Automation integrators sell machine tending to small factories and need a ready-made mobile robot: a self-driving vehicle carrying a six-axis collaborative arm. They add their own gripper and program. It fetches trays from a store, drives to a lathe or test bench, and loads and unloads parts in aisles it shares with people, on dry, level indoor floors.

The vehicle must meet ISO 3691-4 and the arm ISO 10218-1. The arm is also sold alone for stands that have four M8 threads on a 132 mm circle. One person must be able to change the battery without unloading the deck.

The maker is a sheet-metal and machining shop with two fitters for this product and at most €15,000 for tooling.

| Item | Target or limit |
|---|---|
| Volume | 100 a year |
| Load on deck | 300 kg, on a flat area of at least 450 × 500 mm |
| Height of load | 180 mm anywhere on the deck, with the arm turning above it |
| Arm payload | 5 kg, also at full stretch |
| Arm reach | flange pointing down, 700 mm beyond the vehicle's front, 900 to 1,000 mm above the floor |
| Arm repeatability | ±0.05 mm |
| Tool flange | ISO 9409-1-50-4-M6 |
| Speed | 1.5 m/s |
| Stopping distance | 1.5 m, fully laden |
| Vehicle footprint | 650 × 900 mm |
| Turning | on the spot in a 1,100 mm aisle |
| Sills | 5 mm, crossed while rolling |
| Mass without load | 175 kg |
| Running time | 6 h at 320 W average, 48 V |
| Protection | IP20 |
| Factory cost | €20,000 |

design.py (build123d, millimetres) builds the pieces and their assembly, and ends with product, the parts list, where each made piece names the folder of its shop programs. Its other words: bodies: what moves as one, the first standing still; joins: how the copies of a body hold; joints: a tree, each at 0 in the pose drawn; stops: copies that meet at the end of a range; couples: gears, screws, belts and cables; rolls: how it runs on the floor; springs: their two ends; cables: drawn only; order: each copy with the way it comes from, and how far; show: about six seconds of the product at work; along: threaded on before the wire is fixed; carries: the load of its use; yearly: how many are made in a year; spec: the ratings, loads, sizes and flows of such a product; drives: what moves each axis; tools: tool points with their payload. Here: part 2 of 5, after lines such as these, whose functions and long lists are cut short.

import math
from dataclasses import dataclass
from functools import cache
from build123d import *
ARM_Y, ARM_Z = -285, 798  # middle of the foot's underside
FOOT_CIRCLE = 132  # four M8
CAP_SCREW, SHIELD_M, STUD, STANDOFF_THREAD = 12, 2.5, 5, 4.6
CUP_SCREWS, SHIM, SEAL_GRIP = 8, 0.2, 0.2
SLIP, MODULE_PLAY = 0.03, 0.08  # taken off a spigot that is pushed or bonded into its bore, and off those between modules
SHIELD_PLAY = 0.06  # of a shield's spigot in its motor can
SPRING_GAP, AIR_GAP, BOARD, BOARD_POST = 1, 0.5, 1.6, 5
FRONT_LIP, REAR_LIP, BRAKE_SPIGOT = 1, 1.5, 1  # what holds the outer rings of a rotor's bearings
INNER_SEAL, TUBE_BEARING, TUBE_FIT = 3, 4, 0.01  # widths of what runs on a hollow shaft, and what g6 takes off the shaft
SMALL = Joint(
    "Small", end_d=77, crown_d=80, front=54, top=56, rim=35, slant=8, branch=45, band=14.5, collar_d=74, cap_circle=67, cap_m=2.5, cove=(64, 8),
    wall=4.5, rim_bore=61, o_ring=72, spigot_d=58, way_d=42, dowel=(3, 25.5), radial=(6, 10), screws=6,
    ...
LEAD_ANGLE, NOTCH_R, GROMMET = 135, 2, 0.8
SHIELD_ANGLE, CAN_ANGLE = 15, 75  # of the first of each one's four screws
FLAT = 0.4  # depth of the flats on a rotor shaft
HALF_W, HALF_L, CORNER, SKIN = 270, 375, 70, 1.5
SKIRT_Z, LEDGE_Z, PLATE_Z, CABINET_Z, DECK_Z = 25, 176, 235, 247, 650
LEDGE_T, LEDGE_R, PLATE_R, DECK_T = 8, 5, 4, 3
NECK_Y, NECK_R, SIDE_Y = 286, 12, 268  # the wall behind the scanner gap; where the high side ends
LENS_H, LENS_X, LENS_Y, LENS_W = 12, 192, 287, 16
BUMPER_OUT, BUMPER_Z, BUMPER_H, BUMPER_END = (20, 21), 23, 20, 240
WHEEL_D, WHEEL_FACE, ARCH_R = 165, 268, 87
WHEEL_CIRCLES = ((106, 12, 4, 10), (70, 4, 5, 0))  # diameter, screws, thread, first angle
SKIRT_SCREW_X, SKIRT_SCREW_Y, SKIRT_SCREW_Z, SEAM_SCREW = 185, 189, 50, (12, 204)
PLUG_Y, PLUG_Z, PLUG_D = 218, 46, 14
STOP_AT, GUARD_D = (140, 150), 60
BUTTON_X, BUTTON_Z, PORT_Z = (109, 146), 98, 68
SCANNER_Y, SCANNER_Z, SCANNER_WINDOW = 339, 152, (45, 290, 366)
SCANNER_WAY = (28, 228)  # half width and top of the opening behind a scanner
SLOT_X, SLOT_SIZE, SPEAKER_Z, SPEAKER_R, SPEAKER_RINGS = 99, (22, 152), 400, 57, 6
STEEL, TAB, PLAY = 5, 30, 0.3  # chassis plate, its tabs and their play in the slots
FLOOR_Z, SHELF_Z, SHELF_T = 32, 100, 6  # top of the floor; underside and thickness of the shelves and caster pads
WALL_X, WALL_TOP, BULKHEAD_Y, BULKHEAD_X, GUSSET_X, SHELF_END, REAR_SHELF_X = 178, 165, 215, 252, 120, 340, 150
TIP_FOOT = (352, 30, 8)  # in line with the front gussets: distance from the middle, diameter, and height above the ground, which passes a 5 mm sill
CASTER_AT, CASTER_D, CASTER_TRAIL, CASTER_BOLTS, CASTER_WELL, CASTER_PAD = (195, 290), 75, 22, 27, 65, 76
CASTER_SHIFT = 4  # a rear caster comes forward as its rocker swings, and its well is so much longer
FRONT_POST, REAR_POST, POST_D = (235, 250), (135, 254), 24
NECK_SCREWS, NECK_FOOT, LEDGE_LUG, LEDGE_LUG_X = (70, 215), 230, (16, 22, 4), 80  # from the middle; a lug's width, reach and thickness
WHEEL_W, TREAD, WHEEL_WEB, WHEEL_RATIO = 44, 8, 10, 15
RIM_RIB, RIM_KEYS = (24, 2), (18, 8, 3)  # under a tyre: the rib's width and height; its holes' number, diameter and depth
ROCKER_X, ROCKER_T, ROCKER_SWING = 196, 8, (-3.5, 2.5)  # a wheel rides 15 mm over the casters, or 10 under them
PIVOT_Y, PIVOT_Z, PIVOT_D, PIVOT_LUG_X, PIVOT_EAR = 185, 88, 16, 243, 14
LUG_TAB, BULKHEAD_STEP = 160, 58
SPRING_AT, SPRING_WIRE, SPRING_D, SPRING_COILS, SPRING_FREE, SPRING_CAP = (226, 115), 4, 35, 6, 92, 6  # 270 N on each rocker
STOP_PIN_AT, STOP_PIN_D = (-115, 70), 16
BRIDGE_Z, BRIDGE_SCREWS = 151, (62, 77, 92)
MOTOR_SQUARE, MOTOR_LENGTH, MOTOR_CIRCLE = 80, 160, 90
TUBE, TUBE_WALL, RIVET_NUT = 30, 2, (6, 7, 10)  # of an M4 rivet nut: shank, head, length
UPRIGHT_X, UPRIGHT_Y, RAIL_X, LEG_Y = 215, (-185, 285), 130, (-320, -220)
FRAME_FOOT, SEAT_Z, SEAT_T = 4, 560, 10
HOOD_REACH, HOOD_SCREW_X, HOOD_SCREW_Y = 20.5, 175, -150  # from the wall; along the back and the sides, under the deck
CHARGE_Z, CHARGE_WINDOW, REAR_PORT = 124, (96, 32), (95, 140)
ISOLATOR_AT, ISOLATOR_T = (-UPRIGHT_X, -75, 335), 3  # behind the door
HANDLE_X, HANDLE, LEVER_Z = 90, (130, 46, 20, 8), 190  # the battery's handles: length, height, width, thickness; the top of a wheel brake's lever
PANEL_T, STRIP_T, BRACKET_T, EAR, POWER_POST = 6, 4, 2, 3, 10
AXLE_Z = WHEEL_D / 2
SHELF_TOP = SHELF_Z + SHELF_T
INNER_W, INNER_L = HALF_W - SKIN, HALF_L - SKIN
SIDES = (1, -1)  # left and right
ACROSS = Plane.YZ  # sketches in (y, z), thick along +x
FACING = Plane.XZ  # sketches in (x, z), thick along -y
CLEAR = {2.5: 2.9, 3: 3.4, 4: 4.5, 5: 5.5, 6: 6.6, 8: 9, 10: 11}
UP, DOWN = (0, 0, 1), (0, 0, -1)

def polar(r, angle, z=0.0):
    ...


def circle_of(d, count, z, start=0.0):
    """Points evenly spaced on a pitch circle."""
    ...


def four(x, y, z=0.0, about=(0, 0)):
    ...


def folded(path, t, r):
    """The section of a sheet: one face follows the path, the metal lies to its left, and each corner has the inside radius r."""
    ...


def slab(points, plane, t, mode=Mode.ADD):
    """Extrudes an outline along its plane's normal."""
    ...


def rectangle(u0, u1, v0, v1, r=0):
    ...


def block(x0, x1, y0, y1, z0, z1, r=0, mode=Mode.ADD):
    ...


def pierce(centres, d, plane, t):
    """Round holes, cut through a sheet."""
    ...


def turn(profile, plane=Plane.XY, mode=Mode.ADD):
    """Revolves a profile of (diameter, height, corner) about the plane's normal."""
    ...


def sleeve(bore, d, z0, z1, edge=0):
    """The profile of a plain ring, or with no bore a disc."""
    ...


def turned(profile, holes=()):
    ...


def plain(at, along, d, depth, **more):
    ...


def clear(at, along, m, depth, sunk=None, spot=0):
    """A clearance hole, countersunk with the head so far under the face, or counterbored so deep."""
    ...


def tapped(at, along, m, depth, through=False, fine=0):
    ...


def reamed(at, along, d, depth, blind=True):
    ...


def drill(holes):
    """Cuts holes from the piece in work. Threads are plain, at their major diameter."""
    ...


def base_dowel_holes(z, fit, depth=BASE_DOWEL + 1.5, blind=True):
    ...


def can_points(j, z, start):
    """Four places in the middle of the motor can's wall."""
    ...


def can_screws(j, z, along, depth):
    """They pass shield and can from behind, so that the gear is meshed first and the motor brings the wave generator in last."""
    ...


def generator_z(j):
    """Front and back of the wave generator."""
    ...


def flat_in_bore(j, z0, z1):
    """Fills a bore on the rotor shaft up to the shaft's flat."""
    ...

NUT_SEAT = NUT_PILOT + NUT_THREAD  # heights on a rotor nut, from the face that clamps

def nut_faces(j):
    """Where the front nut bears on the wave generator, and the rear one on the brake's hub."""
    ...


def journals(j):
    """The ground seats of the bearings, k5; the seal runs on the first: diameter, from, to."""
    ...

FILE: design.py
def shaft_ends(j):
    """Each stops just short of its nut's seat."""
    front, rear = nut_faces(j)
    return front - NUT_SEAT + 0.2, rear + NUT_SEAT - 0.2


def rotor_shaft_profile(j, stock=0.0):
    (d, back, front), (_, rear, last) = journals(j)
    (nose, tail), journal, step = shaft_ends(j), d + 2 * stock, j.bearing[3] - 0.5
    end, top = j.nut[0] - SLIP, j.stack_z + j.stack
    return [(j.shaft_bore, nose, 0.2), (end, nose, 0.3), (end, back), (journal, back, 0.3), (journal, front), (step, front), (step, j.stack_z - 2), (j.carrier_d + 2, j.stack_z - 2), (j.carrier_d + 2, j.stack_z),
            (j.carrier_d - SLIP, j.stack_z), (j.carrier_d - SLIP, top, 0.5), (step, top), (step, rear), (journal, rear), (journal, last, 0.3), (end, last), (end, tail, 0.3), (j.shaft_bore, tail, 0.2)]


def shaft_flats(j):
    """Height of the flats from the axis, and their spans: in the wave generator and in the brake's hub."""
    nose, tail = shaft_ends(j)
    return j.nut[0] / 2 - FLAT, [(nose - 1, generator_z(j)[1] - 0.5), (j.brake_z, tail + 1)]


def make_rotor_shaft(j):
    height, spans = shaft_flats(j)
    with BuildPart() as shaft:
        turn(rotor_shaft_profile(j))
        for z0, z1 in spans:
            with Locations((height, 0, z0)):
                Box(5, 20, z1 - z0, align=(Align.MIN, Align.CENTER, Align.MIN), mode=Mode.SUBTRACT)
    return shaft.part


def balls(bearing, gap):
    """The row of balls is drawn as a ridge"""
    *_, width, ring = bearing
    return [(ring + gap, 0.25 * width), (ring + 0.8 + gap, 0.5 * width), (ring + gap, 0.75 * width)]


def make_bearing_inner(bearing):
    bore, _, width, ring = bearing
    return turned([(bore, 0), (ring, 0), *balls(bearing, 0), (ring, width), (bore, width)])


def make_bearing_outer(bearing):
    _, d, width, ring = bearing
    return turned([*sleeve(ring + 0.1, d, 0, width, 0.3), *balls(bearing, 0.1)[::-1]])


def make_wave_spring(j):
    """Its waves are drawn as a ring of the fitted height"""
    return turned(sleeve(j.bearing[1] - 5, j.bearing[1] - 0.4, 0, SPRING_GAP))


def shield_profile(j):
    """The fixed bearing's outer ring lies between its lip and the brake's spigot."""
    seat, lip, face = j.bearing[1] + 0.01, j.bearing[3] + 1.7, j.shield_z + 2
    return [(lip, j.shield_z, 0.3), (j.stator_d - SHIELD_PLAY, j.shield_z, 0.4), (j.stator_d - SHIELD_PLAY, face), (j.pilot_d - 0.6, face), (j.pilot_d - 0.6, j.brake_z, 0.3),
            (seat, j.brake_z, 0.4), (seat, j.bearing_z[1]), (lip, j.bearing_z[1])]


def post_points(j, z):
    return circle_of(j.post_circle, 3, z, 60)


def brake_points(j, z):
    return circle_of(j.brake[0] - 6.5, 3, z, 90)


def lead_hole(j, side=1):
    """Where the motor's leads pass shield and boards; on the other side those of brake and encoder do."""
    return polar(j.post_circle / 2 - 1.5 * (j is SMALL), side * LEAD_ANGLE)


def notch_floor(j):
    return lead_hole(j).length - 2.5


def lead_notch(j, inset=0.0):
    """Open to the rim, so that a plugged lead is laid in from the side. It lies along x."""
    return rectangle(notch_floor(j) + inset, j.pilot_d, inset - j.notch / 2, j.notch / 2 - inset, NOTCH_R - inset)


def shield_holes(j):
    thick = j.brake_z - j.shield_z
    return {
        "screws": [clear(p, DOWN, SHIELD_M, thick) for p in can_points(j, j.brake_z, SHIELD_ANGLE)],
        "can": can_screws(j, j.brake_z, DOWN, thick),
        "tapped": [tapped(p, DOWN, j.post_m, thick, True) for p in brake_points(j, j.brake_z) + post_points(j, j.brake_z)],
    }


def make_shield(j):
    with BuildPart() as shield:
        turn(shield_profile(j))
        slab(lead_notch(j), Plane.XY.offset(j.shield_z).rotated((0, 0, LEAD_ANGLE)), j.brake_z - j.shield_z, Mode.SUBTRACT)
        drill(sum(shield_holes(j).values(), []))
    return shield.part


def make_lead_bush(j):
    """An open grommet in the shield's notch."""
    base, height = Plane.XY.offset(j.shield_z), j.brake_z - j.shield_z
    with BuildPart() as bush:
        slab(lead_notch(j, SLIP), base, height)
        slab(lead_notch(j, GROMMET), base, height, Mode.SUBTRACT)
        split(bisect_by=ACROSS.offset(j.stator_d / 2 - 1), keep=Keep.BOTTOM)
    return bush.part


def brake_screws(j):
    return [clear(p, DOWN, j.post_m, j.brake[1], spot=4) for p in brake_points(j, j.brake_z + j.brake[1])]


def make_brake_body(j):
    """Its spigot clamps the outer ring of the fixed bearing."""
    (d, depth), z, bore, spigot = j.brake, j.brake_z, j.bearing[0] + 6, j.bearing[1] - SLIP
    return turned([(bore, z - BRAKE_SPIGOT), (spigot, z - BRAKE_SPIGOT, 0.2), (spigot, z), (d, z), (d, z + depth, 0.3), (bore, z + depth), (bore, z + 3.6), (d - 13, z + 3.6), (d - 13, z + 1.4), (bore, z + 1.4)], brake_screws(j))


def brake_hub_d(j):
    return j.bearing[3] - 0.3


def hub_flats(j, play, z0, z1, mode):
    for side in SIDES:
        block(-6, 6, side * (brake_hub_d(j) / 2 - 0.7 + play), side * (brake_hub_d(j) / 2 + 1), z0, z1, mode=mode)


def make_brake_hub(j):
    """The rear nut clamps it against the fixed bearing's inner ring. Its bore has a flat, and two flats drive the disc."""
    z0, z1 = j.brake_z - BRAKE_SPIGOT, nut_faces(j)[1]
    with BuildPart() as hub:
        turn(sleeve(j.nut[0], brake_hub_d(j), z0, z1))
        flat_in_bore(j, j.brake_z + 0.5, z1)
        hub_flats(j, 0, j.brake_z + 0.5, z1, Mode.SUBTRACT)
    return hub.part


def make_brake_disc(j):
    """It floats on the hub."""
    z0, z1 = j.brake_z + 1.5, j.brake_z + 3.5
    with BuildPart() as disc:
        turn(sleeve(brake_hub_d(j) + 2 * SLIP, j.brake[0] - 14, z0, z1))
        hub_flats(j, SLIP, z0, z1, Mode.ADD)
    return disc.part


def make_motor_encoder_ring(j):
    """It is bonded on the rear nut's step."""
    return turned(sleeve(j.nut[2], j.brake[0] - 8, j.encoder_z, j.encoder_z + 2))


def output_ring_thread(j):
    """Diameter, from the hollow shaft's end to a millimetre short of its shoulder."""
    return j.tube[0] - 1, j.output_ring_z + 4, j.output_ring_z + 1.8


def make_output_encoder_ring(j):
    """It screws against the hollow shaft's shoulder, and a short pilot centres it."""
    (bore, top, end), z, hub, d = output_ring_thread(j), j.output_ring_z, j.tube[0] + 2, j.brake[0] - 8
    spanner_holes = [plain(p, UP, 2, 2) for p in circle_of(j.bearing[3] + 4, 2, z)]
    return turned([(j.tube[0], z), (d, z), (d, z + 2), (hub, z + 2), (hub, top), (bore, top), (bore, end), (bore + 0.1, end), (bore + 0.1, end - 1), (j.tube[0], end - 1)], spanner_holes)


def board_flat(j):
    """Boards are cut back here, so that the harness passes to the branch."""
    return j.board_d / 2 - 6


def board_bore(j):
    return j.tube[0] + 3


def round_board(j, bore):
    with BuildPart() as board:
        with BuildSketch():
            Circle(j.board_d / 2)
            with Locations((board_flat(j), 0)):
                Rectangle(20, j.board_d, align=(Align.MIN, Align.CENTER), mode=Mode.SUBTRACT)
            Circle(bore / 2, mode=Mode.SUBTRACT)
            with Locations(*[Rot(0, 0, side * LEAD_ANGLE) * Pos(notch_floor(j) + 10, 0) for side in SIDES]):
                RectangleRounded(20, j.notch, NOTCH_R, mode=Mode.SUBTRACT)
            with Locations(*post_points(j, 0)):
                Circle(j.post_m / 2 + 0.1, mode=Mode.SUBTRACT)
        extrude(amount=BOARD)
    return board.part


def make_encoder_reader(j):
    return round_board(j, j.bearing[0] + 6)


def motor_plug(j):
    """The mouth of the motor's plug on the driver board."""
    return lead_hole(j) + Vector(j.motor_plug[0], 0)


def make_driver_board(j):
    with BuildPart() as board:
        add(round_board(j, board_bore(j)))
        if j is SMALL:  # for the pegs of a Nano-Fit header
            with Locations(*[motor_plug(j) + Vector(3.22, side * j.motor_plug[1], BOARD) for side in SIDES]):
                Hole(0.85)
    return board.part


def make_cable_sleeve(j):
    """It snaps into the driver board and reaches into the hollow shaft without touching it: the harness bends over its flare, which stands still.
    It is slit, to go round the threaded harness; the slit is left out"""
    (circle, flare), hole, tail, under = j.bundle, board_bore(j), j.tube[1] - 1, j.board_z
    bore, end, top = circle + j.core + 0.4, under - j.tube[1], under + BOARD + 0.6
    return turned([(bore, end, -0.8), (tail, end, 0.3), (tail, under), (hole - 0.4, under), (hole - 0.4, under - 0.8), (hole, under - 0.8), (hole + 1, under - 0.2), (hole + 1, under), (hole, under),
                   (hole, under + BOARD), (hole + 1, under + BOARD), (hole + 1, top), (bore, top, -flare)])


def tube_seats(j):
    """Ground in one setting: the press seat, and the track of inner seal and bearing. Diameter, from, to."""
    seat = j.cup_z - SHIM - 1
    return [(j.tube[0] + 0.03, j.race_z, seat), (j.tube[0] - TUBE_FIT, seat, output_ring_thread(j)[2] - 1)]


def hollow_shaft_profile(j, stock=0.0):
    """Pressed into the output bearing's inner ring as far as its collar."""
    (_, bore, collar), (end, top, _), ((press, face, seat), (track, _, shoulder)) = j.tube, output_ring_thread(j), tube_seats(j)
    press, track = press + 2 * stock, track + 2 * stock
    return [(bore, face - 2), (collar, face - 2), (collar, face), (press, face), (press, seat), (track, seat + 1), (track, shoulder, 0.15), (end, shoulder), (end, top, 0.3), (bore, top, 0.3)]


def make_hollow_shaft(j):
    return turned(hollow_shaft_profile(j))


# ---------------------------------------------------------------- Bought boxes with mounting ears
@dataclass(frozen=True)
class Unit:
    size: tuple  # length between the ears, width, height
    at: tuple  # on the floor (x, y), or on the equipment panel (-y, z)
    m: float = 4
    ears: int = 2
    rows: int = 1  # of sockets

    def holes(self):
        length, width, _ = self.size
        spots = four(length / 2 + 8, width / 2 - 15, EAR) if self.ears == 4 else [Vector(s * (length / 2 + 8), 0, EAR) for s in SIDES]
        return [clear(p, DOWN, self.m, EAR) for p in spots]

    def taps(self, base, t):
        return [tapped((h.at.X + self.at[0], h.at.Y + self.at[1], 0), DOWN, self.m, t, True).moved(base) for h in self.holes()]

    def place(self, base):
        return base.location * Pos(*self.at, 0)

    def row(self, k):
        return (self.size[1] / 2 - 9) * (2 * k - 1)

    def socket(self, base, along, row=0):
        """A point on a row of its sockets, so far from the middle."""
        return base.from_local_coords((self.at[0] + along, self.at[1] + self.row(row), self.size[2]))


FLOOR, SHELF = Plane.XY.offset(FLOOR_Z), Plane.XY.offset(SHELF_TOP)
PANEL_X = UPRIGHT_X + TUBE / 2  # outside the uprights, so that the battery lifts past its units and leaves by the door
PANEL = Plane((PANEL_X, 0, 0), (0, -1, 0), (-1, 0, 0))  # the face that looks at the door: (-y, z)
BATTERY = Unit((306, 158, 200), (0, 132), 5, 4)
WHEEL_DRIVES = [Unit((110, 90, 38), (side * 96, -160), 4, 2) for side in SIDES]
CONTACTOR, FUSE, RESISTOR = Unit((76, 44, 58), (0, -85)), Unit((70, 28, 26), (-110, -80)), Unit((86, 30, 20), (114, -80))
ARM_CONTROLLER, NAVIGATOR = Unit((180, 128, 47), (58, 525), 4, 4), Unit((190, 130, 55), (-158, 525), 4, 4)
CONVERTER, ROUTER, SAFETY = Unit((110, 60, 35), (-195, 415)), Unit((100, 70, 28), (-195, 345)), Unit((90, 100, 48), (5, 353), rows=2)
ARM_CONTACTOR, CHARGE_CONTACTOR = Unit((60, 44, 48), (119, 399)), Unit((56, 36, 30), (76, 296))  # the second on the rear shelf
ON_FLOOR_UNITS = [BATTERY, *WHEEL_DRIVES, CONTACTOR, FUSE, RESISTOR]
ON_PANEL_UNITS = [ARM_CONTROLLER, NAVIGATOR, CONVERTER, ROUTER, SAFETY, ARM_CONTACTOR]


def make_unit(unit):
    """A case on a base plate, with its sockets on top."""
    length, width, height = unit.size
    with BuildPart() as case:
        block(-length / 2 - 15, length / 2 + 15, -width / 2, width / 2, 0, EAR, 3)
        block(-length / 2, length / 2, -width / 2, width / 2, EAR, height - 8, 4)
        for k in range(unit.rows):
            block(-0.4 * length, 0.4 * length, unit.row(k) - 7, unit.row(k) + 7, height - 8, height, 1)
        drill(unit.holes())
    return case.part


BATTERY_SOCKET_Z = 180


def make_battery():
    """Its sockets look forward. By its two handles it rises through the top plate and leaves by the door."""
    (length, width, height), (span, rise, bar, t) = BATTERY.size, HANDLE
    with BuildPart() as battery:
        block(-length / 2 - 15, length / 2 + 15, -width / 2, width / 2, 0, EAR, 3)
        block(-length / 2, length / 2, -width / 2, width / 2, EAR, height, 4)
        block(-0.4 * length, 0.4 * length, -width / 2 - 8, -width / 2, BATTERY_SOCKET_Z - 7, BATTERY_SOCKET_Z + 7)
        for side in SIDES:
            slab(folded([(span / 2, height), (span / 2, height + rise), (-span / 2, height + rise), (-span / 2, height)], t, t), ACROSS.offset(side * HANDLE_X - bar / 2), bar)
        drill(BATTERY.holes())
    return battery.part


# ---------------------------------------------------------------- Chassis: tabbed and welded plate
WALL_TABS, BULKHEAD_TABS, GUSSET_TAB = (115, 180), (-60, 60), (BULKHEAD_Y + SHELF_END) / 2
POSTS = [(side * x, end * y) for end, (x, y) in ((-1, FRONT_POST), (1, REAR_POST)) for side in SIDES]
SPRING_POSTS = [(side * SPRING_AT[0], SPRING_AT[1]) for side in SIDES]


def tabs(centres, z, way):
    """Corners of the tabs along an edge, in rising order."""
    reach = z + way * (STEEL - 1)
    return [p for c in centres for p in ((c - TAB / 2, z), (c - TAB / 2, reach), (c + TAB / 2, reach), (c + TAB / 2, z))]


def slot(x, y, along_x, z):
    a, b = (TAB + PLAY) / 2, (STEEL + PLAY) / 2
    a, b = (a, b) if along_x else (b, a)
    block(x - a, x + a, y - b, y + b, z - 1, z + SHELF_T + 1, mode=Mode.SUBTRACT)


def floor_holes():
    return [h for unit in ON_FLOOR_UNITS for h in unit.taps(FLOOR, STEEL)]


def make_floor():
    under = FLOOR_Z - STEEL
    with BuildPart() as floor:
        block(-INNER_W + 0.5, INNER_W - 0.5, -INNER_L + 0.5, INNER_L - 0.5, under, FLOOR_Z, CORNER - 2)
        for end, shift in ((-1, 0), (1, CASTER_SHIFT)):
            pierce([(side * CASTER_AT[0], end * CASTER_AT[1] - shift / 2) for side in SIDES], 2 * CASTER_WELL + shift, Plane.XY.offset(under), STEEL)
        pierce(POSTS[2:], 18, Plane.XY.offset(under), STEEL)  # a key reaches the rear posts' screws
        pierce(SPRING_POSTS, CLEAR[8], Plane.XY.offset(under), STEEL)
        for side in SIDES:
            block(side * (ROCKER_X - 9), side * (HALF_W + 20), -ARCH_R - 3, ARCH_R + 3, 0, 50, 8, Mode.SUBTRACT)
            block(-85, 85, side * (BULKHEAD_Y + 30), side * (SHELF_END - 5), 0, 50, 15, Mode.SUBTRACT)
            slot(side * (PIVOT_LUG_X + STEEL / 2), LUG_TAB, False, under)
            for x in BULKHEAD_TABS:
                slot(x, side * (BULKHEAD_Y + STEEL / 2), True, under)
        for p in four(GUSSET_X, GUSSET_TAB) + [p for y in WALL_TABS for p in four(WALL_X + STEEL / 2, y)]:
            slot(p.X, p.Y, False, under)
        drill(floor_holes())
    return floor.part


def pivot_screws():
    return [clear((side * WALL_X, PIVOT_Y, PIVOT_Z), (side, 0, 0), 8, STEEL) for side in SIDES]


def stop_pin_height(angle):
    """With the rocker turned so far."""
    return PIVOT_Z + Vector(STOP_PIN_AT[0] - PIVOT_Y, STOP_PIN_AT[1] - PIVOT_Z).rotate(Axis.Z, angle).Y


def side_wall_holes(end):
    return [tapped((STEEL / 2, end * y, BRIDGE_Z), (-1, 0, 0), 5, STEEL, True) for y in BRIDGE_SCREWS]


WALL_FACE = ACROSS.offset(-STEEL / 2)


def side_wall(end):
    """One stands before each motor and one behind it."""
    gap = MOTOR_SQUARE / 2 + 10
    corners = [(gap + 55, WALL_TOP, -20), (gap, WALL_TOP, -5), (gap, FLOOR_Z), *tabs(WALL_TABS, FLOOR_Z, -1), (BULKHEAD_Y, FLOOR_Z), (BULKHEAD_Y, SHELF_Z - 4)]
    slab([(end * y, *rest) for y, *rest in corners], WALL_FACE, STEEL)
    drill(side_wall_holes(end))


def make_side_wall():
    """Its slot ends the rocker's swing."""
    (y, _), r, (high, low) = STOP_PIN_AT, STOP_PIN_D / 2, map(stop_pin_height, ROCKER_SWING)
    with BuildPart() as wall:
        side_wall(-1)
        slab(rectangle(y - r - 2.5, y + r + 2.5, low - r, high + r, 3), WALL_FACE, STEEL, Mode.SUBTRACT)
    return wall.part


def make_rear_side_wall():
    with BuildPart() as wall:
        side_wall(1)
        pierce([(PIVOT_Y, PIVOT_Z)], CLEAR[8], WALL_FACE, STEEL)
    return wall.part


def bridge_points():
    return [(end * y, BRIDGE_Z) for end in (-1, 1) for y in BRIDGE_SCREWS]


def make_bridge():
    """It ties the side walls together over a motor, once the drive is in."""
    half = BRIDGE_SCREWS[-1] + 10
    with BuildPart() as bridge:
        slab(rectangle(-half, half, BRIDGE_Z - 13, BRIDGE_Z + 13, 5), ACROSS, STEEL)
        pierce(bridge_points(), CLEAR[5] + 0.5, ACROSS, STEEL)
    return bridge.part


def bulkhead(top_corners):
    with BuildPart() as plate:
        slab([(-BULKHEAD_X, FLOOR_Z), *tabs(BULKHEAD_TABS, FLOOR_Z, -1), (BULKHEAD_X, FLOOR_Z), *top_corners, *((-x, z) for x, z in top_corners[::-1])], FACING.offset(BULKHEAD_Y), STEEL)
        slab(rectangle(-30, 30, FLOOR_Z + 20, SHELF_Z - 18, 10), FACING.offset(BULKHEAD_Y), STEEL, Mode.SUBTRACT)
    return plate.part


def make_bulkhead():
    return bulkhead([(BULKHEAD_X, SHELF_Z)])


def make_rear_bulkhead():
    """Drawn as a front. The rockers pass over its steps."""
    return bulkhead([(BULKHEAD_X, BULKHEAD_STEP), (WALL_X, BULKHEAD_STEP), (WALL_X, SHELF_Z)])


def make_gusset():
    back = -BULKHEAD_Y - STEEL
    with BuildPart() as gusset:
        slab([(-SHELF_END, FLOOR_Z), *tabs([-GUSSET_TAB], FLOOR_Z, -1), (back, FLOOR_Z), (back, SHELF_Z), *tabs([-GUSSET_TAB - 25], SHELF_Z, 1)[::-1], (-SHELF_END, SHELF_Z)], WALL_FACE, STEEL)
        slab(rectangle(-SHELF_END + 20, back - 20, FLOOR_Z + 18, SHELF_Z - 18, 12), WALL_FACE, STEEL, Mode.SUBTRACT)
    return gusset.part


def make_tip_foot():
    """Two under the floor's front edge catch the vehicle when someone leans on the stretched arm"""
    _, d, z = TIP_FOOT
    return turned([(0, z), (d, z, 4), (d, FLOOR_Z - STEEL), (0, FLOOR_Z - STEEL)])


def scanner_foot(z):
    return [Vector(side * 16, 62 - SCANNER_Y, z) for side in SIDES]


def caster_holes(x, y):
    return [tapped(p, DOWN, 6, SHELF_T, True) for p in four(CASTER_BOLTS, CASTER_BOLTS, SHELF_TOP, (x, y))]


def shelf_holes(post):
    """The front shelf takes the casters, the rear one the charging contactor."""
    casters = [h for side in SIDES for h in caster_holes(side * CASTER_AT[0], -CASTER_AT[1])]
    return {
        "tapped": [tapped(p, DOWN, 5, SHELF_T, True) for p in scanner_foot(SHELF_TOP)] + (casters if post is FRONT_POST else CHARGE_CONTACTOR.taps(SHELF.rotated((0, 0, 180)), SHELF_T)),
        "posts": [clear((side * post[0], -post[1], SHELF_Z), UP, 8, SHELF_T) for side in SIDES],
    }


def shelf(half, post):
    with BuildPart() as plate:
        slab([(-half, -SHELF_END, -30), (half, -SHELF_END, -30), (half, -BULKHEAD_Y - 2), (-half, -BULKHEAD_Y - 2)], Plane.XY.offset(SHELF_Z), SHELF_T)
        for side in SIDES:
            slot(side * GUSSET_X, -GUSSET_TAB - 25, False, SHELF_Z)
        drill(sum(shelf_holes(post).values(), []))
    return plate.part


def make_front_shelf():
    """The front casters are fast to it, under the arm."""
    return shelf(BULKHEAD_X, FRONT_POST)


def make_rear_shelf():
    """Drawn as a front. It leaves room for the rockers."""
    return shelf(REAR_SHELF_X, REAR_POST)


def pivot_lug_hole():
    return reamed((0, PIVOT_Y, PIVOT_Z), (1, 0, 0), PIVOT_D + 0.03, STEEL, False)


def make_pivot_lug():
    """Its toe stiffens the floor beside the spring's post."""
    toe, top = SPRING_AT[1] - 15, PIVOT_Z + PIVOT_EAR
    with BuildPart() as lug:
        slab([(toe, FLOOR_Z + 18, -8), (toe, FLOOR_Z), *tabs([LUG_TAB], FLOOR_Z, -1), (BULKHEAD_Y, FLOOR_Z), (BULKHEAD_Y, BULKHEAD_STEP),
              (PIVOT_Y + PIVOT_EAR, top, -12), (PIVOT_Y - PIVOT_EAR, top, -12)], ACROSS, STEEL)
        drill([pivot_lug_hole()])
    return lug.part


def skirt_lug_hole():
    return tapped((0, SKIRT_SCREW_Z - FLOOR_Z, 0), UP, 4, STEEL, True)


def make_skirt_lug():
    with BuildPart() as lug:
        slab([(-12, 0), (12, 0), (12, 28, -5), (-12, 28, -5)], Plane.XY, STEEL)
        drill([skirt_lug_hole()])
    return lug.part


def post_holes(m, length):
    return [tapped((0, 0, 0), UP, m, 2.75 * m), tapped((0, 0, length), DOWN, m, 2.75 * m)]


POST_LENGTH = PLATE_Z - SHELF_TOP


def post_profile():
    return sleeve(0, POST_D, 0, POST_LENGTH, 0.5)


def make_post():
    return turned(post_profile(), post_holes(8, POST_LENGTH))


def frame_bolts(z):
    spots = [(UPRIGHT_X, UPRIGHT_Y[0] + 45), (UPRIGHT_X, UPRIGHT_Y[1] - 75), *((SLOT_X + TUBE - 1, y) for y in LEG_Y)]
    return [Vector(side * x, y, z) for x, y in spots for side in SIDES]


HOOD_BRACKETS = [*(Pos(side * (INNER_W - HOOD_REACH), HOOD_SCREW_Y) * Rot(0, 0, 90 - 90 * side) for side in SIDES),
                 *(Pos(side * HOOD_SCREW_X, INNER_L - HOOD_REACH) * Rot(0, 0, 90) for side in SIDES)]


def top_plate_holes():
    t = CABINET_Z - PLATE_Z
    return {
        "posts": [clear((*p, CABINET_Z), DOWN, 8, t, sunk=0.3) for p in POSTS],
        "tapped": [tapped(p, DOWN, 8, t, True) for p in frame_bolts(CABINET_Z)] + [tapped(frame.position + Vector(0, 0, CABINET_Z), DOWN, 5, t, True) for frame in HOOD_BRACKETS],
    }


def top_plate_blank():
    with BuildPart() as plate:
        block(-HALF_W, HALF_W, -HALF_L, HALF_L, PLATE_Z, CABINET_Z, CORNER)
        for y0, y1 in ((-180, 10), (40, 238)):
            block(-185, 185, y0, y1, PLATE_Z, CABINET_Z, 25, Mode.SUBTRACT)
    return plate.part


def make_top_plate():
    with BuildPart() as plate:
        add(top_plate_blank())
        faces = plate.faces().sort_by(Axis.Z)
        fillet(faces[0].outer_wire().edges() + faces[-1].outer_wire().edges(), PLATE_R)
        drill(sum(top_plate_holes().values(), []))
    return plate.part


# ---------------------------------------------------------------- Wheel drives but for the wheels. Round pieces lie along z, which is the distance from the middle
def wheel_screws():
    return [[clear(p, DOWN, m, WHEEL_WEB, spot=m + 0.5) for p in circle_of(d, count, WHEEL_FACE, start)] for d, count, m, start in WHEEL_CIRCLES]


HUB_D, HUB_BACK, HUB_SEAT = WHEEL_D - 2 * TREAD, WHEEL_FACE - WHEEL_W, WHEEL_FACE - WHEEL_WEB
WHEEL_MIDDLE, RIB_D = WHEEL_FACE - WHEEL_W / 2, HUB_D + 2 * RIM_RIB[1]


def hub_profile():
    front, back = (WHEEL_MIDDLE + side * RIM_RIB[0] / 2 for side in SIDES)
    return [(0, WHEEL_FACE), (HUB_D, WHEEL_FACE), (HUB_D, front), (RIB_D, front, 0.5), (RIB_D, back, 0.5), (HUB_D, back), (HUB_D, HUB_BACK),
            (HUB_D - 16, HUB_BACK, 0.5), (HUB_D - 16, HUB_SEAT, -2), (55, HUB_SEAT, 0.5), (55, HUB_SEAT + 4), (0, HUB_SEAT + 4)]


def rim_holes():
    count, d, depth = RIM_KEYS
    return [plain(p, (-p.X, -p.Y, 0), d, depth, blind=True) for p in circle_of(RIB_D, count, WHEEL_MIDDLE)]


def make_wheel_hub():
    """The tyre is keyed to its rim: sideways by the rib, and against 95 N m by the holes that it fills, at 3 MPa."""
    return turned(hub_profile(), sum(wheel_screws(), rim_holes()))


def tyre_profile():
    """The crown gives the draft to both sides."""
    return [(HUB_D - 14, HUB_BACK), (WHEEL_D - 0.6, HUB_BACK, -2), (WHEEL_D, WHEEL_MIDDLE), (WHEEL_D - 0.6, WHEEL_FACE, -2), (HUB_D - 14, WHEEL_FACE)]


def make_tyre():
    with BuildPart() as tyre:
        turn(tyre_profile())
        add(make_wheel_hub(), mode=Mode.SUBTRACT)
    return tyre.part


GEARBOX_Z, GEARBOX_BOSS = ROCKER_X + ROCKER_T, 76


def gearbox_case_holes():
    return [tapped(p, UP, 6, 12) for p in circle_of(MOTOR_CIRCLE, 4, GEARBOX_Z, 45)]


def make_gearbox_case():
    back = HUB_SEAT - 12.5
    return turned([(70.02, ROCKER_X), (GEARBOX_BOSS, ROCKER_X, 0.5), (GEARBOX_BOSS, GEARBOX_Z), (104, GEARBOX_Z, 1), (104, back, 1), (80.1, back), (80.1, back - 12), (34.1, back - 12),
                   (34.1, ROCKER_X + 5.9), (26, ROCKER_X + 5.9), (26, ROCKER_X + 3.5), (70.02, ROCKER_X + 3.5)], gearbox_case_holes())


def gearbox_flange_holes():
    return [tapped(p, DOWN, m, 9) for d, count, m, start in WHEEL_CIRCLES for p in circle_of(d, count, HUB_SEAT, start)]


def make_gearbox_flange():
    back = HUB_SEAT - 12
    return turned([(0, back - 12), (80, back - 12), (80, back), (118, back, 0.5), (118, HUB_SEAT, 0.5), (55 - SLIP, HUB_SEAT), (55 - SLIP, HUB_SEAT + 3, 0.5), (0, HUB_SEAT + 3)], gearbox_flange_holes())


def shaft_key(width, height, z0, z1, mode):
    block(0, height, -width / 2, width / 2, z0, z1, mode=mode)


def make_gearbox_sun():
    with BuildPart() as sun:
        turn([(19, ROCKER_X + 6), (34, ROCKER_X + 6), (34, HUB_SEAT - 24.5), (0, HUB_SEAT - 24.5), (0, ROCKER_X + 33), (19, ROCKER_X + 33)])
        shaft_key(6, 12.3, ROCKER_X + 4, ROCKER_X + 33, Mode.SUBTRACT)
    return sun.part


def motor_screws():
    return [clear(p, UP, 6, 8) for p in circle_of(MOTOR_CIRCLE, 4, ROCKER_X - 8, 45)]


def make_wheel_motor():
    """The lever on its end opens the brake by hand, and latches."""
    half, back = MOTOR_SQUARE / 2, ROCKER_X - MOTOR_LENGTH
    with BuildPart() as motor:
        block(-half, half, -half, half, ROCKER_X - 8, ROCKER_X, 5)
        slab([(u, v, 24.5) for u, v, _ in rectangle(-half, half, -half, half)], Plane.XY.offset(back), MOTOR_LENGTH - 8)
        turn(sleeve(0, 70, ROCKER_X, ROCKER_X + 3))
        turn(sleeve(0, 19.1, ROCKER_X - 20, ROCKER_X + 3), mode=Mode.SUBTRACT)
        turn(sleeve(0, 42, back + 50, ROCKER_X - 20), mode=Mode.SUBTRACT)
        turn(sleeve(0, 30, back - 10, back))
        drill(motor_screws())
    return motor.part


def make_brake_lever():
    """It stands up under the top plate's window, where a hand reaches it through the door."""
    back, top = ROCKER_X - MOTOR_LENGTH - 10, LEVER_Z - AXLE_Z
    with BuildPart() as lever:
        slab([(-12, -12, -8), (12, -12, -8), (7, top - 12), (-7, top - 12)], Plane.XY.offset(back - 4), 4)
        turn(sleeve(0, 24, back - 10, back + 6, -3), Plane((0, top - 12, 0)))
    return lever.part


LEVER_SWITCH = (20, 28, 16, 8)  # width, height over the axle, length, thickness


def make_lever_switch():
    """On the motor's end. Both its contacts are closed only while the lever lies home on its plunger."""
    (width, height, length, t), back = LEVER_SWITCH, ROCKER_X - MOTOR_LENGTH
    with BuildPart() as switch:
        block(-width / 2, width / 2, height - length / 2, height + length / 2, back - t, back, 1.5)
        turn(sleeve(0, 4, back - 10, back - t), Plane((0, height, 0)))
    return switch.part


def make_wheel_rotor():
    with BuildPart() as rotor:
        turn([(0, ROCKER_X - MOTOR_LENGTH + 50.1), (41, ROCKER_X - MOTOR_LENGTH + 50.1), (41, ROCKER_X - 20.1), (19, ROCKER_X - 20.1), (19, ROCKER_X + 32, 0.5), (0, ROCKER_X + 32)])
        shaft_key(6, 12, ROCKER_X + 8, ROCKER_X + 30, Mode.ADD)
    return rotor.part


SLEEVE_D, BUSH_D, BUSH_FLANGE, END_PLAY = 28, 20, 1.5, 0.3
SLEEVE_ENDS = (WALL_X + STEEL + END_PLAY + BUSH_FLANGE, PIVOT_LUG_X - END_PLAY - BUSH_FLANGE)


def rocker_holes():
    motor = [clear((0, p.X, AXLE_Z + p.Y), (1, 0, 0), 6, ROCKER_T) for p in circle_of(MOTOR_CIRCLE, 4, 0, 45)]
    return [*motor, clear((0, *STOP_PIN_AT), (1, 0, 0), 8, ROCKER_T)]


def make_rocker():
    """A bogie: the drive wheel at one end and a rear caster at the other share the tail's load, and a light spring adds to the wheel's. It is cut back well clear of the caster's swing."""
    (y, z), near, far, half = STOP_PIN_AT, CASTER_AT[1] - CASTER_PAD / 2, CASTER_AT[1] + CASTER_PAD / 2 - 5, MOTOR_SQUARE / 2 + 7
    with BuildPart() as rocker:
        slab([(y - 16, z - 14, -10), (-half, AXLE_Z - half, -30), (half, AXLE_Z - half, -30), (PIVOT_Y, PIVOT_Z - 24, -60), (near, SHELF_Z - 6, -3), (near, SHELF_TOP), (far, SHELF_TOP), (far, SHELF_TOP + 12, -5),
              (near, SHELF_TOP + 32, -40), (SPRING_AT[1], AXLE_Z + half), (-half, AXLE_Z + half, -30), (y - 16, z + 16, -10)], ACROSS, ROCKER_T)
        pierce([(0, AXLE_Z)], GEARBOX_BOSS + PLAY, ACROSS, ROCKER_T)
        pierce([(PIVOT_Y, PIVOT_Z)], SLEEVE_D + PLAY, ACROSS, ROCKER_T)
        drill(rocker_holes())
    return rocker.part


SPRING_TOP = FLOOR_Z + POST_LENGTH


def make_spring_lug():
    """Welded to a rocker's side, level with the pivot. The spring's post passes through it."""
    half, under = SPRING_AT[0] - GEARBOX_Z, Plane.XY.offset(PIVOT_Z - ROCKER_T)
    with BuildPart() as lug:
        slab([(-half, -half), (half, -half, -10), (half, half, -10), (-half, half)], under, ROCKER_T)
        pierce([(0, 0)], POST_D + 2.5, under, ROCKER_T)
    return lug.part


def make_traction_spring():
    return turned(sleeve(SPRING_D - 2 * SPRING_WIRE, SPRING_D, 0, SPRING_TOP - PIVOT_Z))


def make_spring_cap():
    with BuildPart() as cap:
        with BuildSketch():
            Circle((SPRING_D + 3) / 2)
            Circle(CLEAR[8] / 2, mode=Mode.SUBTRACT)
        extrude(amount=SPRING_CAP)
    return cap.part


def make_caster_pad():
    half = CASTER_PAD / 2
    with BuildPart() as pad:
        block(-half, half, -half, half, SHELF_Z, SHELF_TOP, 6)
        drill(caster_holes(0, 0))
    return pad.part


def pivot_sleeve_profile(bore=BUSH_D):
    (z0, z1), seat, lead = SLEEVE_ENDS, GEARBOX_Z, 0.5 + (BUSH_D - bore) / 2
    return [(bore, z0, lead), (SLEEVE_D, z0, 0.5), (SLEEVE_D, seat), (SLEEVE_D + 3, seat), (SLEEVE_D + 3, z1, 0.5), (bore, z1, lead)]


def make_pivot_sleeve():
    return turned(pivot_sleeve_profile())


def make_pivot_bush():
    return turned([(PIVOT_D + 0.03, -BUSH_FLANGE), (26, -BUSH_FLANGE), (26, 0), (BUSH_D + 0.045, 0), (BUSH_D + 0.045, 16, 0.4), (PIVOT_D + 0.03, 16)])


def pivot_pin_profile():
    return sleeve(0, PIVOT_D - SLIP, WALL_X + STEEL, PIVOT_LUG_X + STEEL + 3, 0.8)


def pivot_pin_hole():
    return tapped((0, 0, WALL_X + STEEL), UP, 8, 18)


def make_pivot_pin():
    return turned(pivot_pin_profile(), [pivot_pin_hole()])


def stop_pin_profile():
    return sleeve(0, STOP_PIN_D, WALL_X - 3, ROCKER_X, 0.5)


def stop_pin_hole():
    return tapped((0, 0, ROCKER_X), DOWN, 8, 14.5)

def make_stop_pin():
    return turned(stop_pin_profile(), [stop_pin_hole()])


def caster_screws():
    return [clear(p, UP, 6, 4) for p in four(CASTER_BOLTS, CASTER_BOLTS, SHELF_Z - 4)]


def make_caster_plate():
    with BuildPart() as plate:
        block(-35, 35, -35, 35, SHELF_Z - 4, SHELF_Z, 8)
        turn([(0, SHELF_Z - 16), (36, SHELF_Z - 16), (36, SHELF_Z - 11), (24, SHELF_Z - 11), (24, SHELF_Z - 4), (0, SHELF_Z - 4)])
        drill(caster_screws())
    return plate.part


def make_caster_fork():
    top, hub = SHELF_Z - 16, CASTER_D / 2
    with BuildPart() as fork:
        turn([(0, top - 5), (50, top - 5), (50, SHELF_Z - 4.1, 2), (24.1, SHELF_Z - 4.1), (24.1, top + 5.1), (36.1, top + 5.1), (36.1, top - 0.1), (0, top - 0.1)])
        for x in (-16, 13):
            slab([(-18, top - 4), (CASTER_TRAIL - 12, hub - 10, -6), (CASTER_TRAIL + 14, hub - 10, -6), (19, top - 4)], ACROSS.offset(x), 3)
        turn(sleeve(0, 10, -18, 18), Plane((0, CASTER_TRAIL, hub), z_dir=(1, 0, 0)))
    return fork.part


def make_caster_wheel():
    with BuildPart() as wheel:
        turn([(10.05, -12.9), (20, -12.9), (20, -12), (CASTER_D, -12, -4), (CASTER_D, 12, -4), (20, 12), (20, 12.9), (10.05, 12.9)], Plane((0, CASTER_TRAIL, CASTER_D / 2), z_dir=(1, 0, 0)))
    return wheel.part


# ---------------------------------------------------------------- Skin of the base. Each end is drawn as the front
# Skirt, ledge, lights and neck wall are one cover. It draws off past its scanner once the skirt's screws are out, with cabinet and arm in place, and bares scanner, casters and wheel drives
def round_end(y, z0, z1):
    """A sheet that runs from y on one side round the front to the other."""
    slab(folded([(-HALF_W, y), (-HALF_W, -HALF_L), (HALF_W, -HALF_L), (HALF_W, y)], SKIN, CORNER - SKIN), Plane.XY.offset(z0), z1 - z0)


FRONT = FACING.offset(INNER_L)  # inside of the front skin
LEFT, RIGHT_WALL = ACROSS.offset(INNER_W), ACROSS.offset(-HALF_W)
LENS_Z = LEDGE_Z - LEDGE_T - LENS_H
BUMPER_LEAD = (-250, BUMPER_Z + 13)  # where a bumper's lead passes the skirt


def skirt(front_holes, side_holes=()):
    with BuildPart() as sheet:
        round_end(0, SKIRT_Z, PLATE_Z - 0.5)
        block(-300, 300, -400, -SIDE_Y, LEDGE_Z - LEDGE_T, 300, mode=Mode.SUBTRACT)
        for side, wall in zip(SIDES, (LEFT, RIGHT_WALL)):
            block(side * LENS_X, side * 300, -400, -LENS_Y, LENS_Z, 300, mode=Mode.SUBTRACT)
            slab([(-ARCH_R, 0), (10, 0), (10, 2 * ARCH_R), (-ARCH_R, 2 * ARCH_R, -ARCH_R + 0.01)], wall, SKIN, Mode.SUBTRACT)
            pierce([(-SKIRT_SCREW_Y, SKIRT_SCREW_Z), *side_holes], CLEAR[4] + 0.5, wall, SKIN)
            pierce([(-PLUG_Y, PLUG_Z)], PLUG_D, wall, SKIN)
            pierce([(side * SKIRT_SCREW_X, SKIRT_SCREW_Z)], CLEAR[4] + 0.5, FRONT, SKIN)
        pierce([BUMPER_LEAD], 6, LEFT, SKIN)
        for centres, d in front_holes:
            pierce(centres, d, FRONT, SKIN)
    return sheet.part


def make_front_skirt():
    return skirt([([STOP_AT, *((x, PORT_Z) for x in BUTTON_X)], 22.3), ([(x, BUTTON_Z) for x in BUTTON_X], 12.3)])


CHARGE_SCREWS = [(side * (CHARGE_WINDOW[0] / 2 + 8), CHARGE_Z) for side in SIDES]


def make_rear_skirt():
    x, z = ((size + 2 * PLAY) / 2 for size in CHARGE_WINDOW)
    with BuildPart() as sheet:
        add(skirt([([REAR_PORT], 22.3), (CHARGE_SCREWS, CLEAR[4])], [(-SEAM_SCREW[0], SEAM_SCREW[1])]))
        slab(rectangle(-x, x, CHARGE_Z - z, CHARGE_Z + z, 3), FRONT, SKIN, Mode.SUBTRACT)
    return sheet.part


def seam_strip_hole():
    return tapped((0, *SEAM_SCREW), (1, 0, 0), 4, STRIP_T, True)


def make_seam_strip():
    """Welded in the front skirt, it takes the rear one's screw"""
    with BuildPart() as strip:
        slab(rectangle(-22, 24, SEAM_SCREW[1] - 22, SEAM_SCREW[1] + 22, 3), ACROSS, STRIP_T)
        drill([seam_strip_hole()])
    return strip.part


def lens_points(z):
    r, centre = CORNER - LENS_W / 2, Vector(HALF_W - CORNER, CORNER - HALF_L, z)
    return [centre + polar(r, -angle) for angle in (12, 78)]


def ledge_lug_hole():
    return clear((0, LEDGE_LUG[1] / 2, -LEDGE_LUG[2]), UP, 3, LEDGE_LUG[2])


def make_ledge_lug():
    """Welded in a skirt, level with its edge"""
    width, reach, t = LEDGE_LUG
    with BuildPart() as lug:
        slab([(-width / 2, 0), (width / 2, 0), (width / 2, reach, -4), (-width / 2, reach, -4)], Plane.XY.offset(-t), t)
        drill([ledge_lug_hole()])
    return lug.part


LEDGE_SPOTS = [*(Pos(side * LEDGE_LUG_X, -INNER_L, LEDGE_Z - LEDGE_T) for side in SIDES),
               *(Pos(side * INNER_W, -(SIDE_Y + LENS_Y) / 2, LEDGE_Z - LEDGE_T) * Rot(0, 0, 90 * side) for side in SIDES)]


def neck_points(z):
    return [Vector(side * x, -SIDE_Y - 8, z) for x in NECK_SCREWS for side in SIDES]


def ledge_holes():
    """For lenses and lugs from below, and for the neck wall from above"""
    below = [Vector(side * p.X, p.Y, p.Z) for side in SIDES for p in lens_points(LEDGE_Z - LEDGE_T)] + [(spot * Pos(0, LEDGE_LUG[1] / 2)).position for spot in LEDGE_SPOTS]
    return [tapped(p, UP, 3, 5) for p in below] + [tapped(p, DOWN, 4, LEDGE_T, True) for p in neck_points(LEDGE_Z)]


def ledge_blank():
    """The scanner's window is open to the back."""
    (half, near, far), top = SCANNER_WINDOW, Plane.XY.offset(LEDGE_Z - LEDGE_T)
    with BuildPart() as ledge:
        slab([(-HALF_W, -SIDE_Y), (-HALF_W, -HALF_L, -CORNER), (HALF_W, -HALF_L, -CORNER), (HALF_W, -SIDE_Y)], top, LEDGE_T)
        block(-half, half, -far, -near, 0, 300, 4, Mode.SUBTRACT)
        block(-SCANNER_WAY[0], SCANNER_WAY[0], -near, 0, 0, 300, mode=Mode.SUBTRACT)
    return ledge.part


def make_ledge():
    with BuildPart() as ledge:
        add(ledge_blank())
        rim = ledge.faces().sort_by(Axis.Z)[-1].outer_wire().edges()
        fillet([e for e in rim if abs(e.center().X) > HALF_W - CORNER or e.center().Y < 1 - HALF_L], LEDGE_R)
        drill(ledge_holes())
    return ledge.part


def make_neck_wall():
    """Its feet are screwed to the ledge"""
    bend, (half, top) = 2 * SKIN, SCANNER_WAY
    with BuildPart() as wall:
        slab(folded([(-HALF_W, -SIDE_Y), (-HALF_W, -NECK_Y), (HALF_W, -NECK_Y), (HALF_W, -SIDE_Y)], SKIN, NECK_R), Plane.XY.offset(LEDGE_Z), PLATE_Z - 0.5 - LEDGE_Z)
        block(-NECK_FOOT - 2, NECK_FOOT + 2, -NECK_Y - 1, -NECK_Y + 5, 0, LEDGE_Z + bend + 1, mode=Mode.SUBTRACT)
        slab(folded([(-NECK_Y, LEDGE_Z + bend + 2), (-NECK_Y, LEDGE_Z), (-SIDE_Y, LEDGE_Z)], SKIN, SKIN), ACROSS.offset(-NECK_FOOT), 2 * NECK_FOOT)
        slab(rectangle(-half, half, 0, top, 3), FACING, HALF_L, Mode.SUBTRACT)
        pierce([(p.X, p.Y) for p in neck_points(0)], CLEAR[4] + 0.5, Plane.XY.offset(LEDGE_Z), SKIN)
    return wall.part


def lens_outline(outside, inside):
    """A quarter ring with straight ends, between two depths under the skin. It is the front left one."""
    x, y, end = HALF_W - outside, outside - HALF_L, 0.3
    return folded([(LENS_X + end, y), (x, y), (x, -LENS_Y - end)], inside - outside, CORNER - inside)


def lens_screws():
    return [clear(p, UP, 3, LENS_H) for p in lens_points(LENS_Z)]


def make_corner_lens():
    with BuildPart() as lens:
        slab(lens_outline(0, LENS_W), Plane.XY.offset(LENS_Z), LENS_H)
        drill(lens_screws())
    return lens.part


def make_led_strip():
    with BuildPart() as strip:
        slab(lens_outline(LENS_W, LENS_W + 2), Plane.XY.offset(LENS_Z + 1), LENS_H - 2)
    return strip.part


def make_bumper():
    """A switching edge with a round nose and its two end caps."""
    x, y, nose = HALF_W + BUMPER_OUT[0], -HALF_L - BUMPER_OUT[1], BUMPER_H / 2 - 1
    with BuildPart() as edge:
        slab([(-x, -BUMPER_END), (-x, y, -CORNER - BUMPER_OUT[0]), (x, y, -CORNER - BUMPER_OUT[0]), (x, -BUMPER_END)], Plane.XY.offset(BUMPER_Z), BUMPER_H)
        fillet([e for e in edge.edges() if e.center().Y < -BUMPER_END - 1 and abs(e.center().Z - BUMPER_Z - BUMPER_H / 2) > nose], nose)
        for side in SIDES:
            block(side * HALF_W, side * x, -BUMPER_END - 22, -BUMPER_END + 0.5, BUMPER_Z - 0.5, BUMPER_Z + BUMPER_H + 0.5, 4)
        block(-HALF_W, HALF_W, -HALF_L, 0, 0, 100, CORNER, Mode.SUBTRACT)
    return edge.part


SCANNER_T = 3


def scanner_screws():
    return [clear((side * 20, -SCANNER_Y, SCANNER_Z - SCANNER_T), UP, 3, SCANNER_T) for side in SIDES]


def scanner_foot_screws():
    return [clear(p, DOWN, 5, SCANNER_T) for p in scanner_foot(SHELF_TOP + SCANNER_T)]


def make_scanner_bracket():
    web = 40 - SCANNER_Y
    with BuildPart() as bracket:
        slab(folded([(-SCANNER_Y - 25, SCANNER_Z - SCANNER_T), (web, SCANNER_Z - SCANNER_T), (web, SHELF_TOP), (web + 32, SHELF_TOP)], SCANNER_T, 4), ACROSS.offset(-28), 56)
        drill(scanner_screws() + scanner_foot_screws())
    return bracket.part


def scanner_holes():
    return [tapped(h.at + Vector(0, 0, SCANNER_T), UP, 3, 7) for h in scanner_screws()]


def make_scanner():
    """The base of the scanner."""
    with BuildPart() as base:
        block(-25, 25, -SCANNER_Y - 25, -SCANNER_Y + 25, SCANNER_Z, SCANNER_Z + 38, 3)
        drill(scanner_holes())
    return base.part


def make_scanner_head():
    """Its window, and the hood over its plugs."""
    with BuildPart() as head:
        turn([(0, 38), (41, 38), (44, 74, -2), (0, 74)], Plane((0, -SCANNER_Y, SCANNER_Z)))
        block(-24, 24, -SCANNER_Y + 25, -SCANNER_WINDOW[1] - 1, SCANNER_Z + 12, SCANNER_Z + 68, 2)
        block(-10, 10, -SCANNER_Y, -SCANNER_Y + 26, SCANNER_Z + 38, SCANNER_Z + 68)
    return head.part


# ---------------------------------------------------------------- Panel fittings. z points out of the panel, whose face is at 0
GUARD_T = 2


def guard_profile():
    return [(22.3, 0), (GUARD_D, 0), (GUARD_D, 11, -2), (GUARD_D - 10, 11, 1), (GUARD_D - 10, GUARD_T), (22.3, GUARD_T)]


def make_stop_guard():
    return turned(guard_profile())


def make_stop_button():
    return turned([(0, -16), (22, -16), (22, 0), (29, 0), (29, 1.5), (24, 1.5), (24, 3), (40, 3), (40, 8, -2), (0, 9)])


def make_contact_block():
    """The nut of a stop button, with its two contacts."""
    with BuildPart() as contacts:
        turn(sleeve(0, 29, -16, 0))
        block(-15, 15, -15, 15, -44, -16, 2)
        turn(sleeve(0, 22, -14.5, 0), mode=Mode.SUBTRACT)
    return contacts.part


def make_push_button():
    return turned([(0, -18), (12, -18), (12, 0), (16, 0), (16, 2, 0.6), (12, 2), (12, 3.5, -1), (0, 3.5)])


def make_port():
    """A round socket in a 22 mm hole."""
    return turned([(0, -16), (22, -16), (22, 0), (30, 0), (30, 3, -1.5), (15, 3, 0.5), (15, -6), (0, -6)])


def make_isolator():
    """Its body lies behind its plate"""
    return turned([(0, -40), (40, -40, 2), (40, -ISOLATOR_T), (22, -ISOLATOR_T), (22, 8, 0.5), (10, 8), (10, 0), (0, 0)])


def make_isolator_key():
    with BuildPart() as key:
        turn(sleeve(0, 9.95, 0, 9))
        block(-4, 4, -16, 16, 9, 19, 2)
    return key.part


def make_panel_nut(m):
    with BuildPart() as nut:
        with BuildSketch():
            RegularPolygon(m / 2 + 2, 6, major_radius=False)
            Circle(m / 2, mode=Mode.SUBTRACT)
        extrude(amount=-4)
    return nut.part


def make_plug(d, t):
    """A rubber blanking plug for a hole of d in a sheet of t."""
    return turned([(0, -t - 2.5), (d - 1, -t - 2.5), (d + 1.2, -t - 0.5), (d + 1.2, -t), (d, -t), (d, 0), (d + 3, 0), (d + 3, 1, -0.7), (0, 1)])


def make_antenna():
    """A flat puck with a threaded stud"""
    return turned([(0, -12), (12, -12, 0.5), (12, 0), (52, 0), (48, 6, -3), (0, 6)])


CHARGE_DEPTH = 14


def charge_block_holes():
    return [tapped((x, 0, -SKIN), DOWN, 4, 10) for x, _ in CHARGE_SCREWS]


def make_charge_block():
    """Two contact plates on an insulator behind the skin. They stand 2 proud, and leave the bumper its stroke"""
    x, y = (size / 2 for size in CHARGE_WINDOW)
    with BuildPart() as contacts:
        block(-x - 15, x + 15, -y - 3, y + 3, -SKIN - CHARGE_DEPTH, -SKIN, 4)
        block(-x, x, -y, y, -SKIN, 0.5, 3)
        for side in SIDES:
            block(side * 6, side * (x - 4), 4 - y, y - 4, 0.5, 2, 2)
        drill(charge_block_holes())
    return contacts.part


FRAME_Z, RAIL_Z = CABINET_Z + FRAME_FOOT, DECK_Z - DECK_T - TUBE / 2
UPRIGHT_LENGTH, LEG_LENGTH = RAIL_Z - TUBE / 2 - FRAME_Z, SEAT_Z - SEAT_T - FRAME_Z
CROSS_LENGTH, RAIL_LENGTH = 2 * UPRIGHT_X + TUBE, UPRIGHT_Y[1] - UPRIGHT_Y[0] - TUBE
PANEL_Z, CAMERA_EAR, CAMERA_FOOT = (290, 590), 95, (28, 60)  # a camera's screws, from its middle
DECK_SCREW_X = 180


def square_tube(length, holes):
    with BuildPart() as tube:
        with BuildSketch():
            RectangleRounded(TUBE, TUBE, 2 * TUBE_WALL)
            RectangleRounded(TUBE - 2 * TUBE_WALL, TUBE - 2 * TUBE_WALL, TUBE_WALL, mode=Mode.SUBTRACT)
        extrude(amount=length)
        drill(holes)
    return tube.part


def nut_holes(heights):
    return [plain((-TUBE / 2, 0, z), (1, 0, 0), RIVET_NUT[0], TUBE_WALL, sink=RIVET_NUT[1]) for z in heights]


TUBES = {  # length, holes for rivet nuts
    "upright": (UPRIGHT_LENGTH, nut_holes([z - FRAME_Z for z in PANEL_Z])),
    "leg": (LEG_LENGTH, nut_holes([SPEAKER_Z + way * CAMERA_EAR - FRAME_Z for way in (-1, 1)])),
    "cross rail": (CROSS_LENGTH, nut_holes([CROSS_LENGTH / 2 + side * DECK_SCREW_X for side in SIDES])),
    "deck rail": (RAIL_LENGTH, nut_holes([RAIL_LENGTH / 2])),
}


def make_rivet_nut():
    """Drawn without the bulge that setting throws up behind the wall"""
    shank, head, length = RIVET_NUT
    return turned([(4, -length), (shank, -length, 0.3), (shank, (shank - head) / 2), (head, 0), (4, 0)])


def make_upright():
    return square_tube(*TUBES["upright"])


def make_leg():
    return square_tube(*TUBES["leg"])


def make_cross_rail():
    return square_tube(*TUBES["cross rail"])


def make_deck_rail():
    return square_tube(*TUBES["deck rail"])


def frame_screws():
    return [clear(p, DOWN, 8, FRAME_FOOT) for p in frame_bolts(FRAME_Z)]


def make_frame_foot():
    x, y, front = UPRIGHT_X + 21, UPRIGHT_Y[1] + 22, LEG_Y[0] - 28
    with BuildPart() as foot:
        slab([(-SLOT_X - 58, front, -10), (SLOT_X + 58, front, -10), (SLOT_X + 58, -240), (x, -210, -10), (x, y, -10), (-x, y, -10), (-x, -210, -10), (-SLOT_X - 58, -240)], Plane.XY.offset(CABINET_Z), FRAME_FOOT)
        block(-192, 192, -185, y - 40, 0, 300, 25, Mode.SUBTRACT)
        block(-70, 70, front + 8, -215, 0, 300, 12, Mode.SUBTRACT)
        pierce([(p.X, p.Y) for p in frame_bolts(0)], CLEAR[8], Plane.XY.offset(CABINET_Z), FRAME_FOOT)
    return foot.part


PEDESTAL_WAY = 50


def seat_screws():
    return [clear(p + Vector(0, ARM_Y, 0), UP, 8, SEAT_T) for p in circle_of(FOOT_CIRCLE, 4, SEAT_Z - SEAT_T, 45)]


def seat_dowel_holes():
    return [h.moved(Plane((0, ARM_Y, 0))) for h in base_dowel_holes(SEAT_Z - SEAT_T, 0.02, SEAT_T, False)]
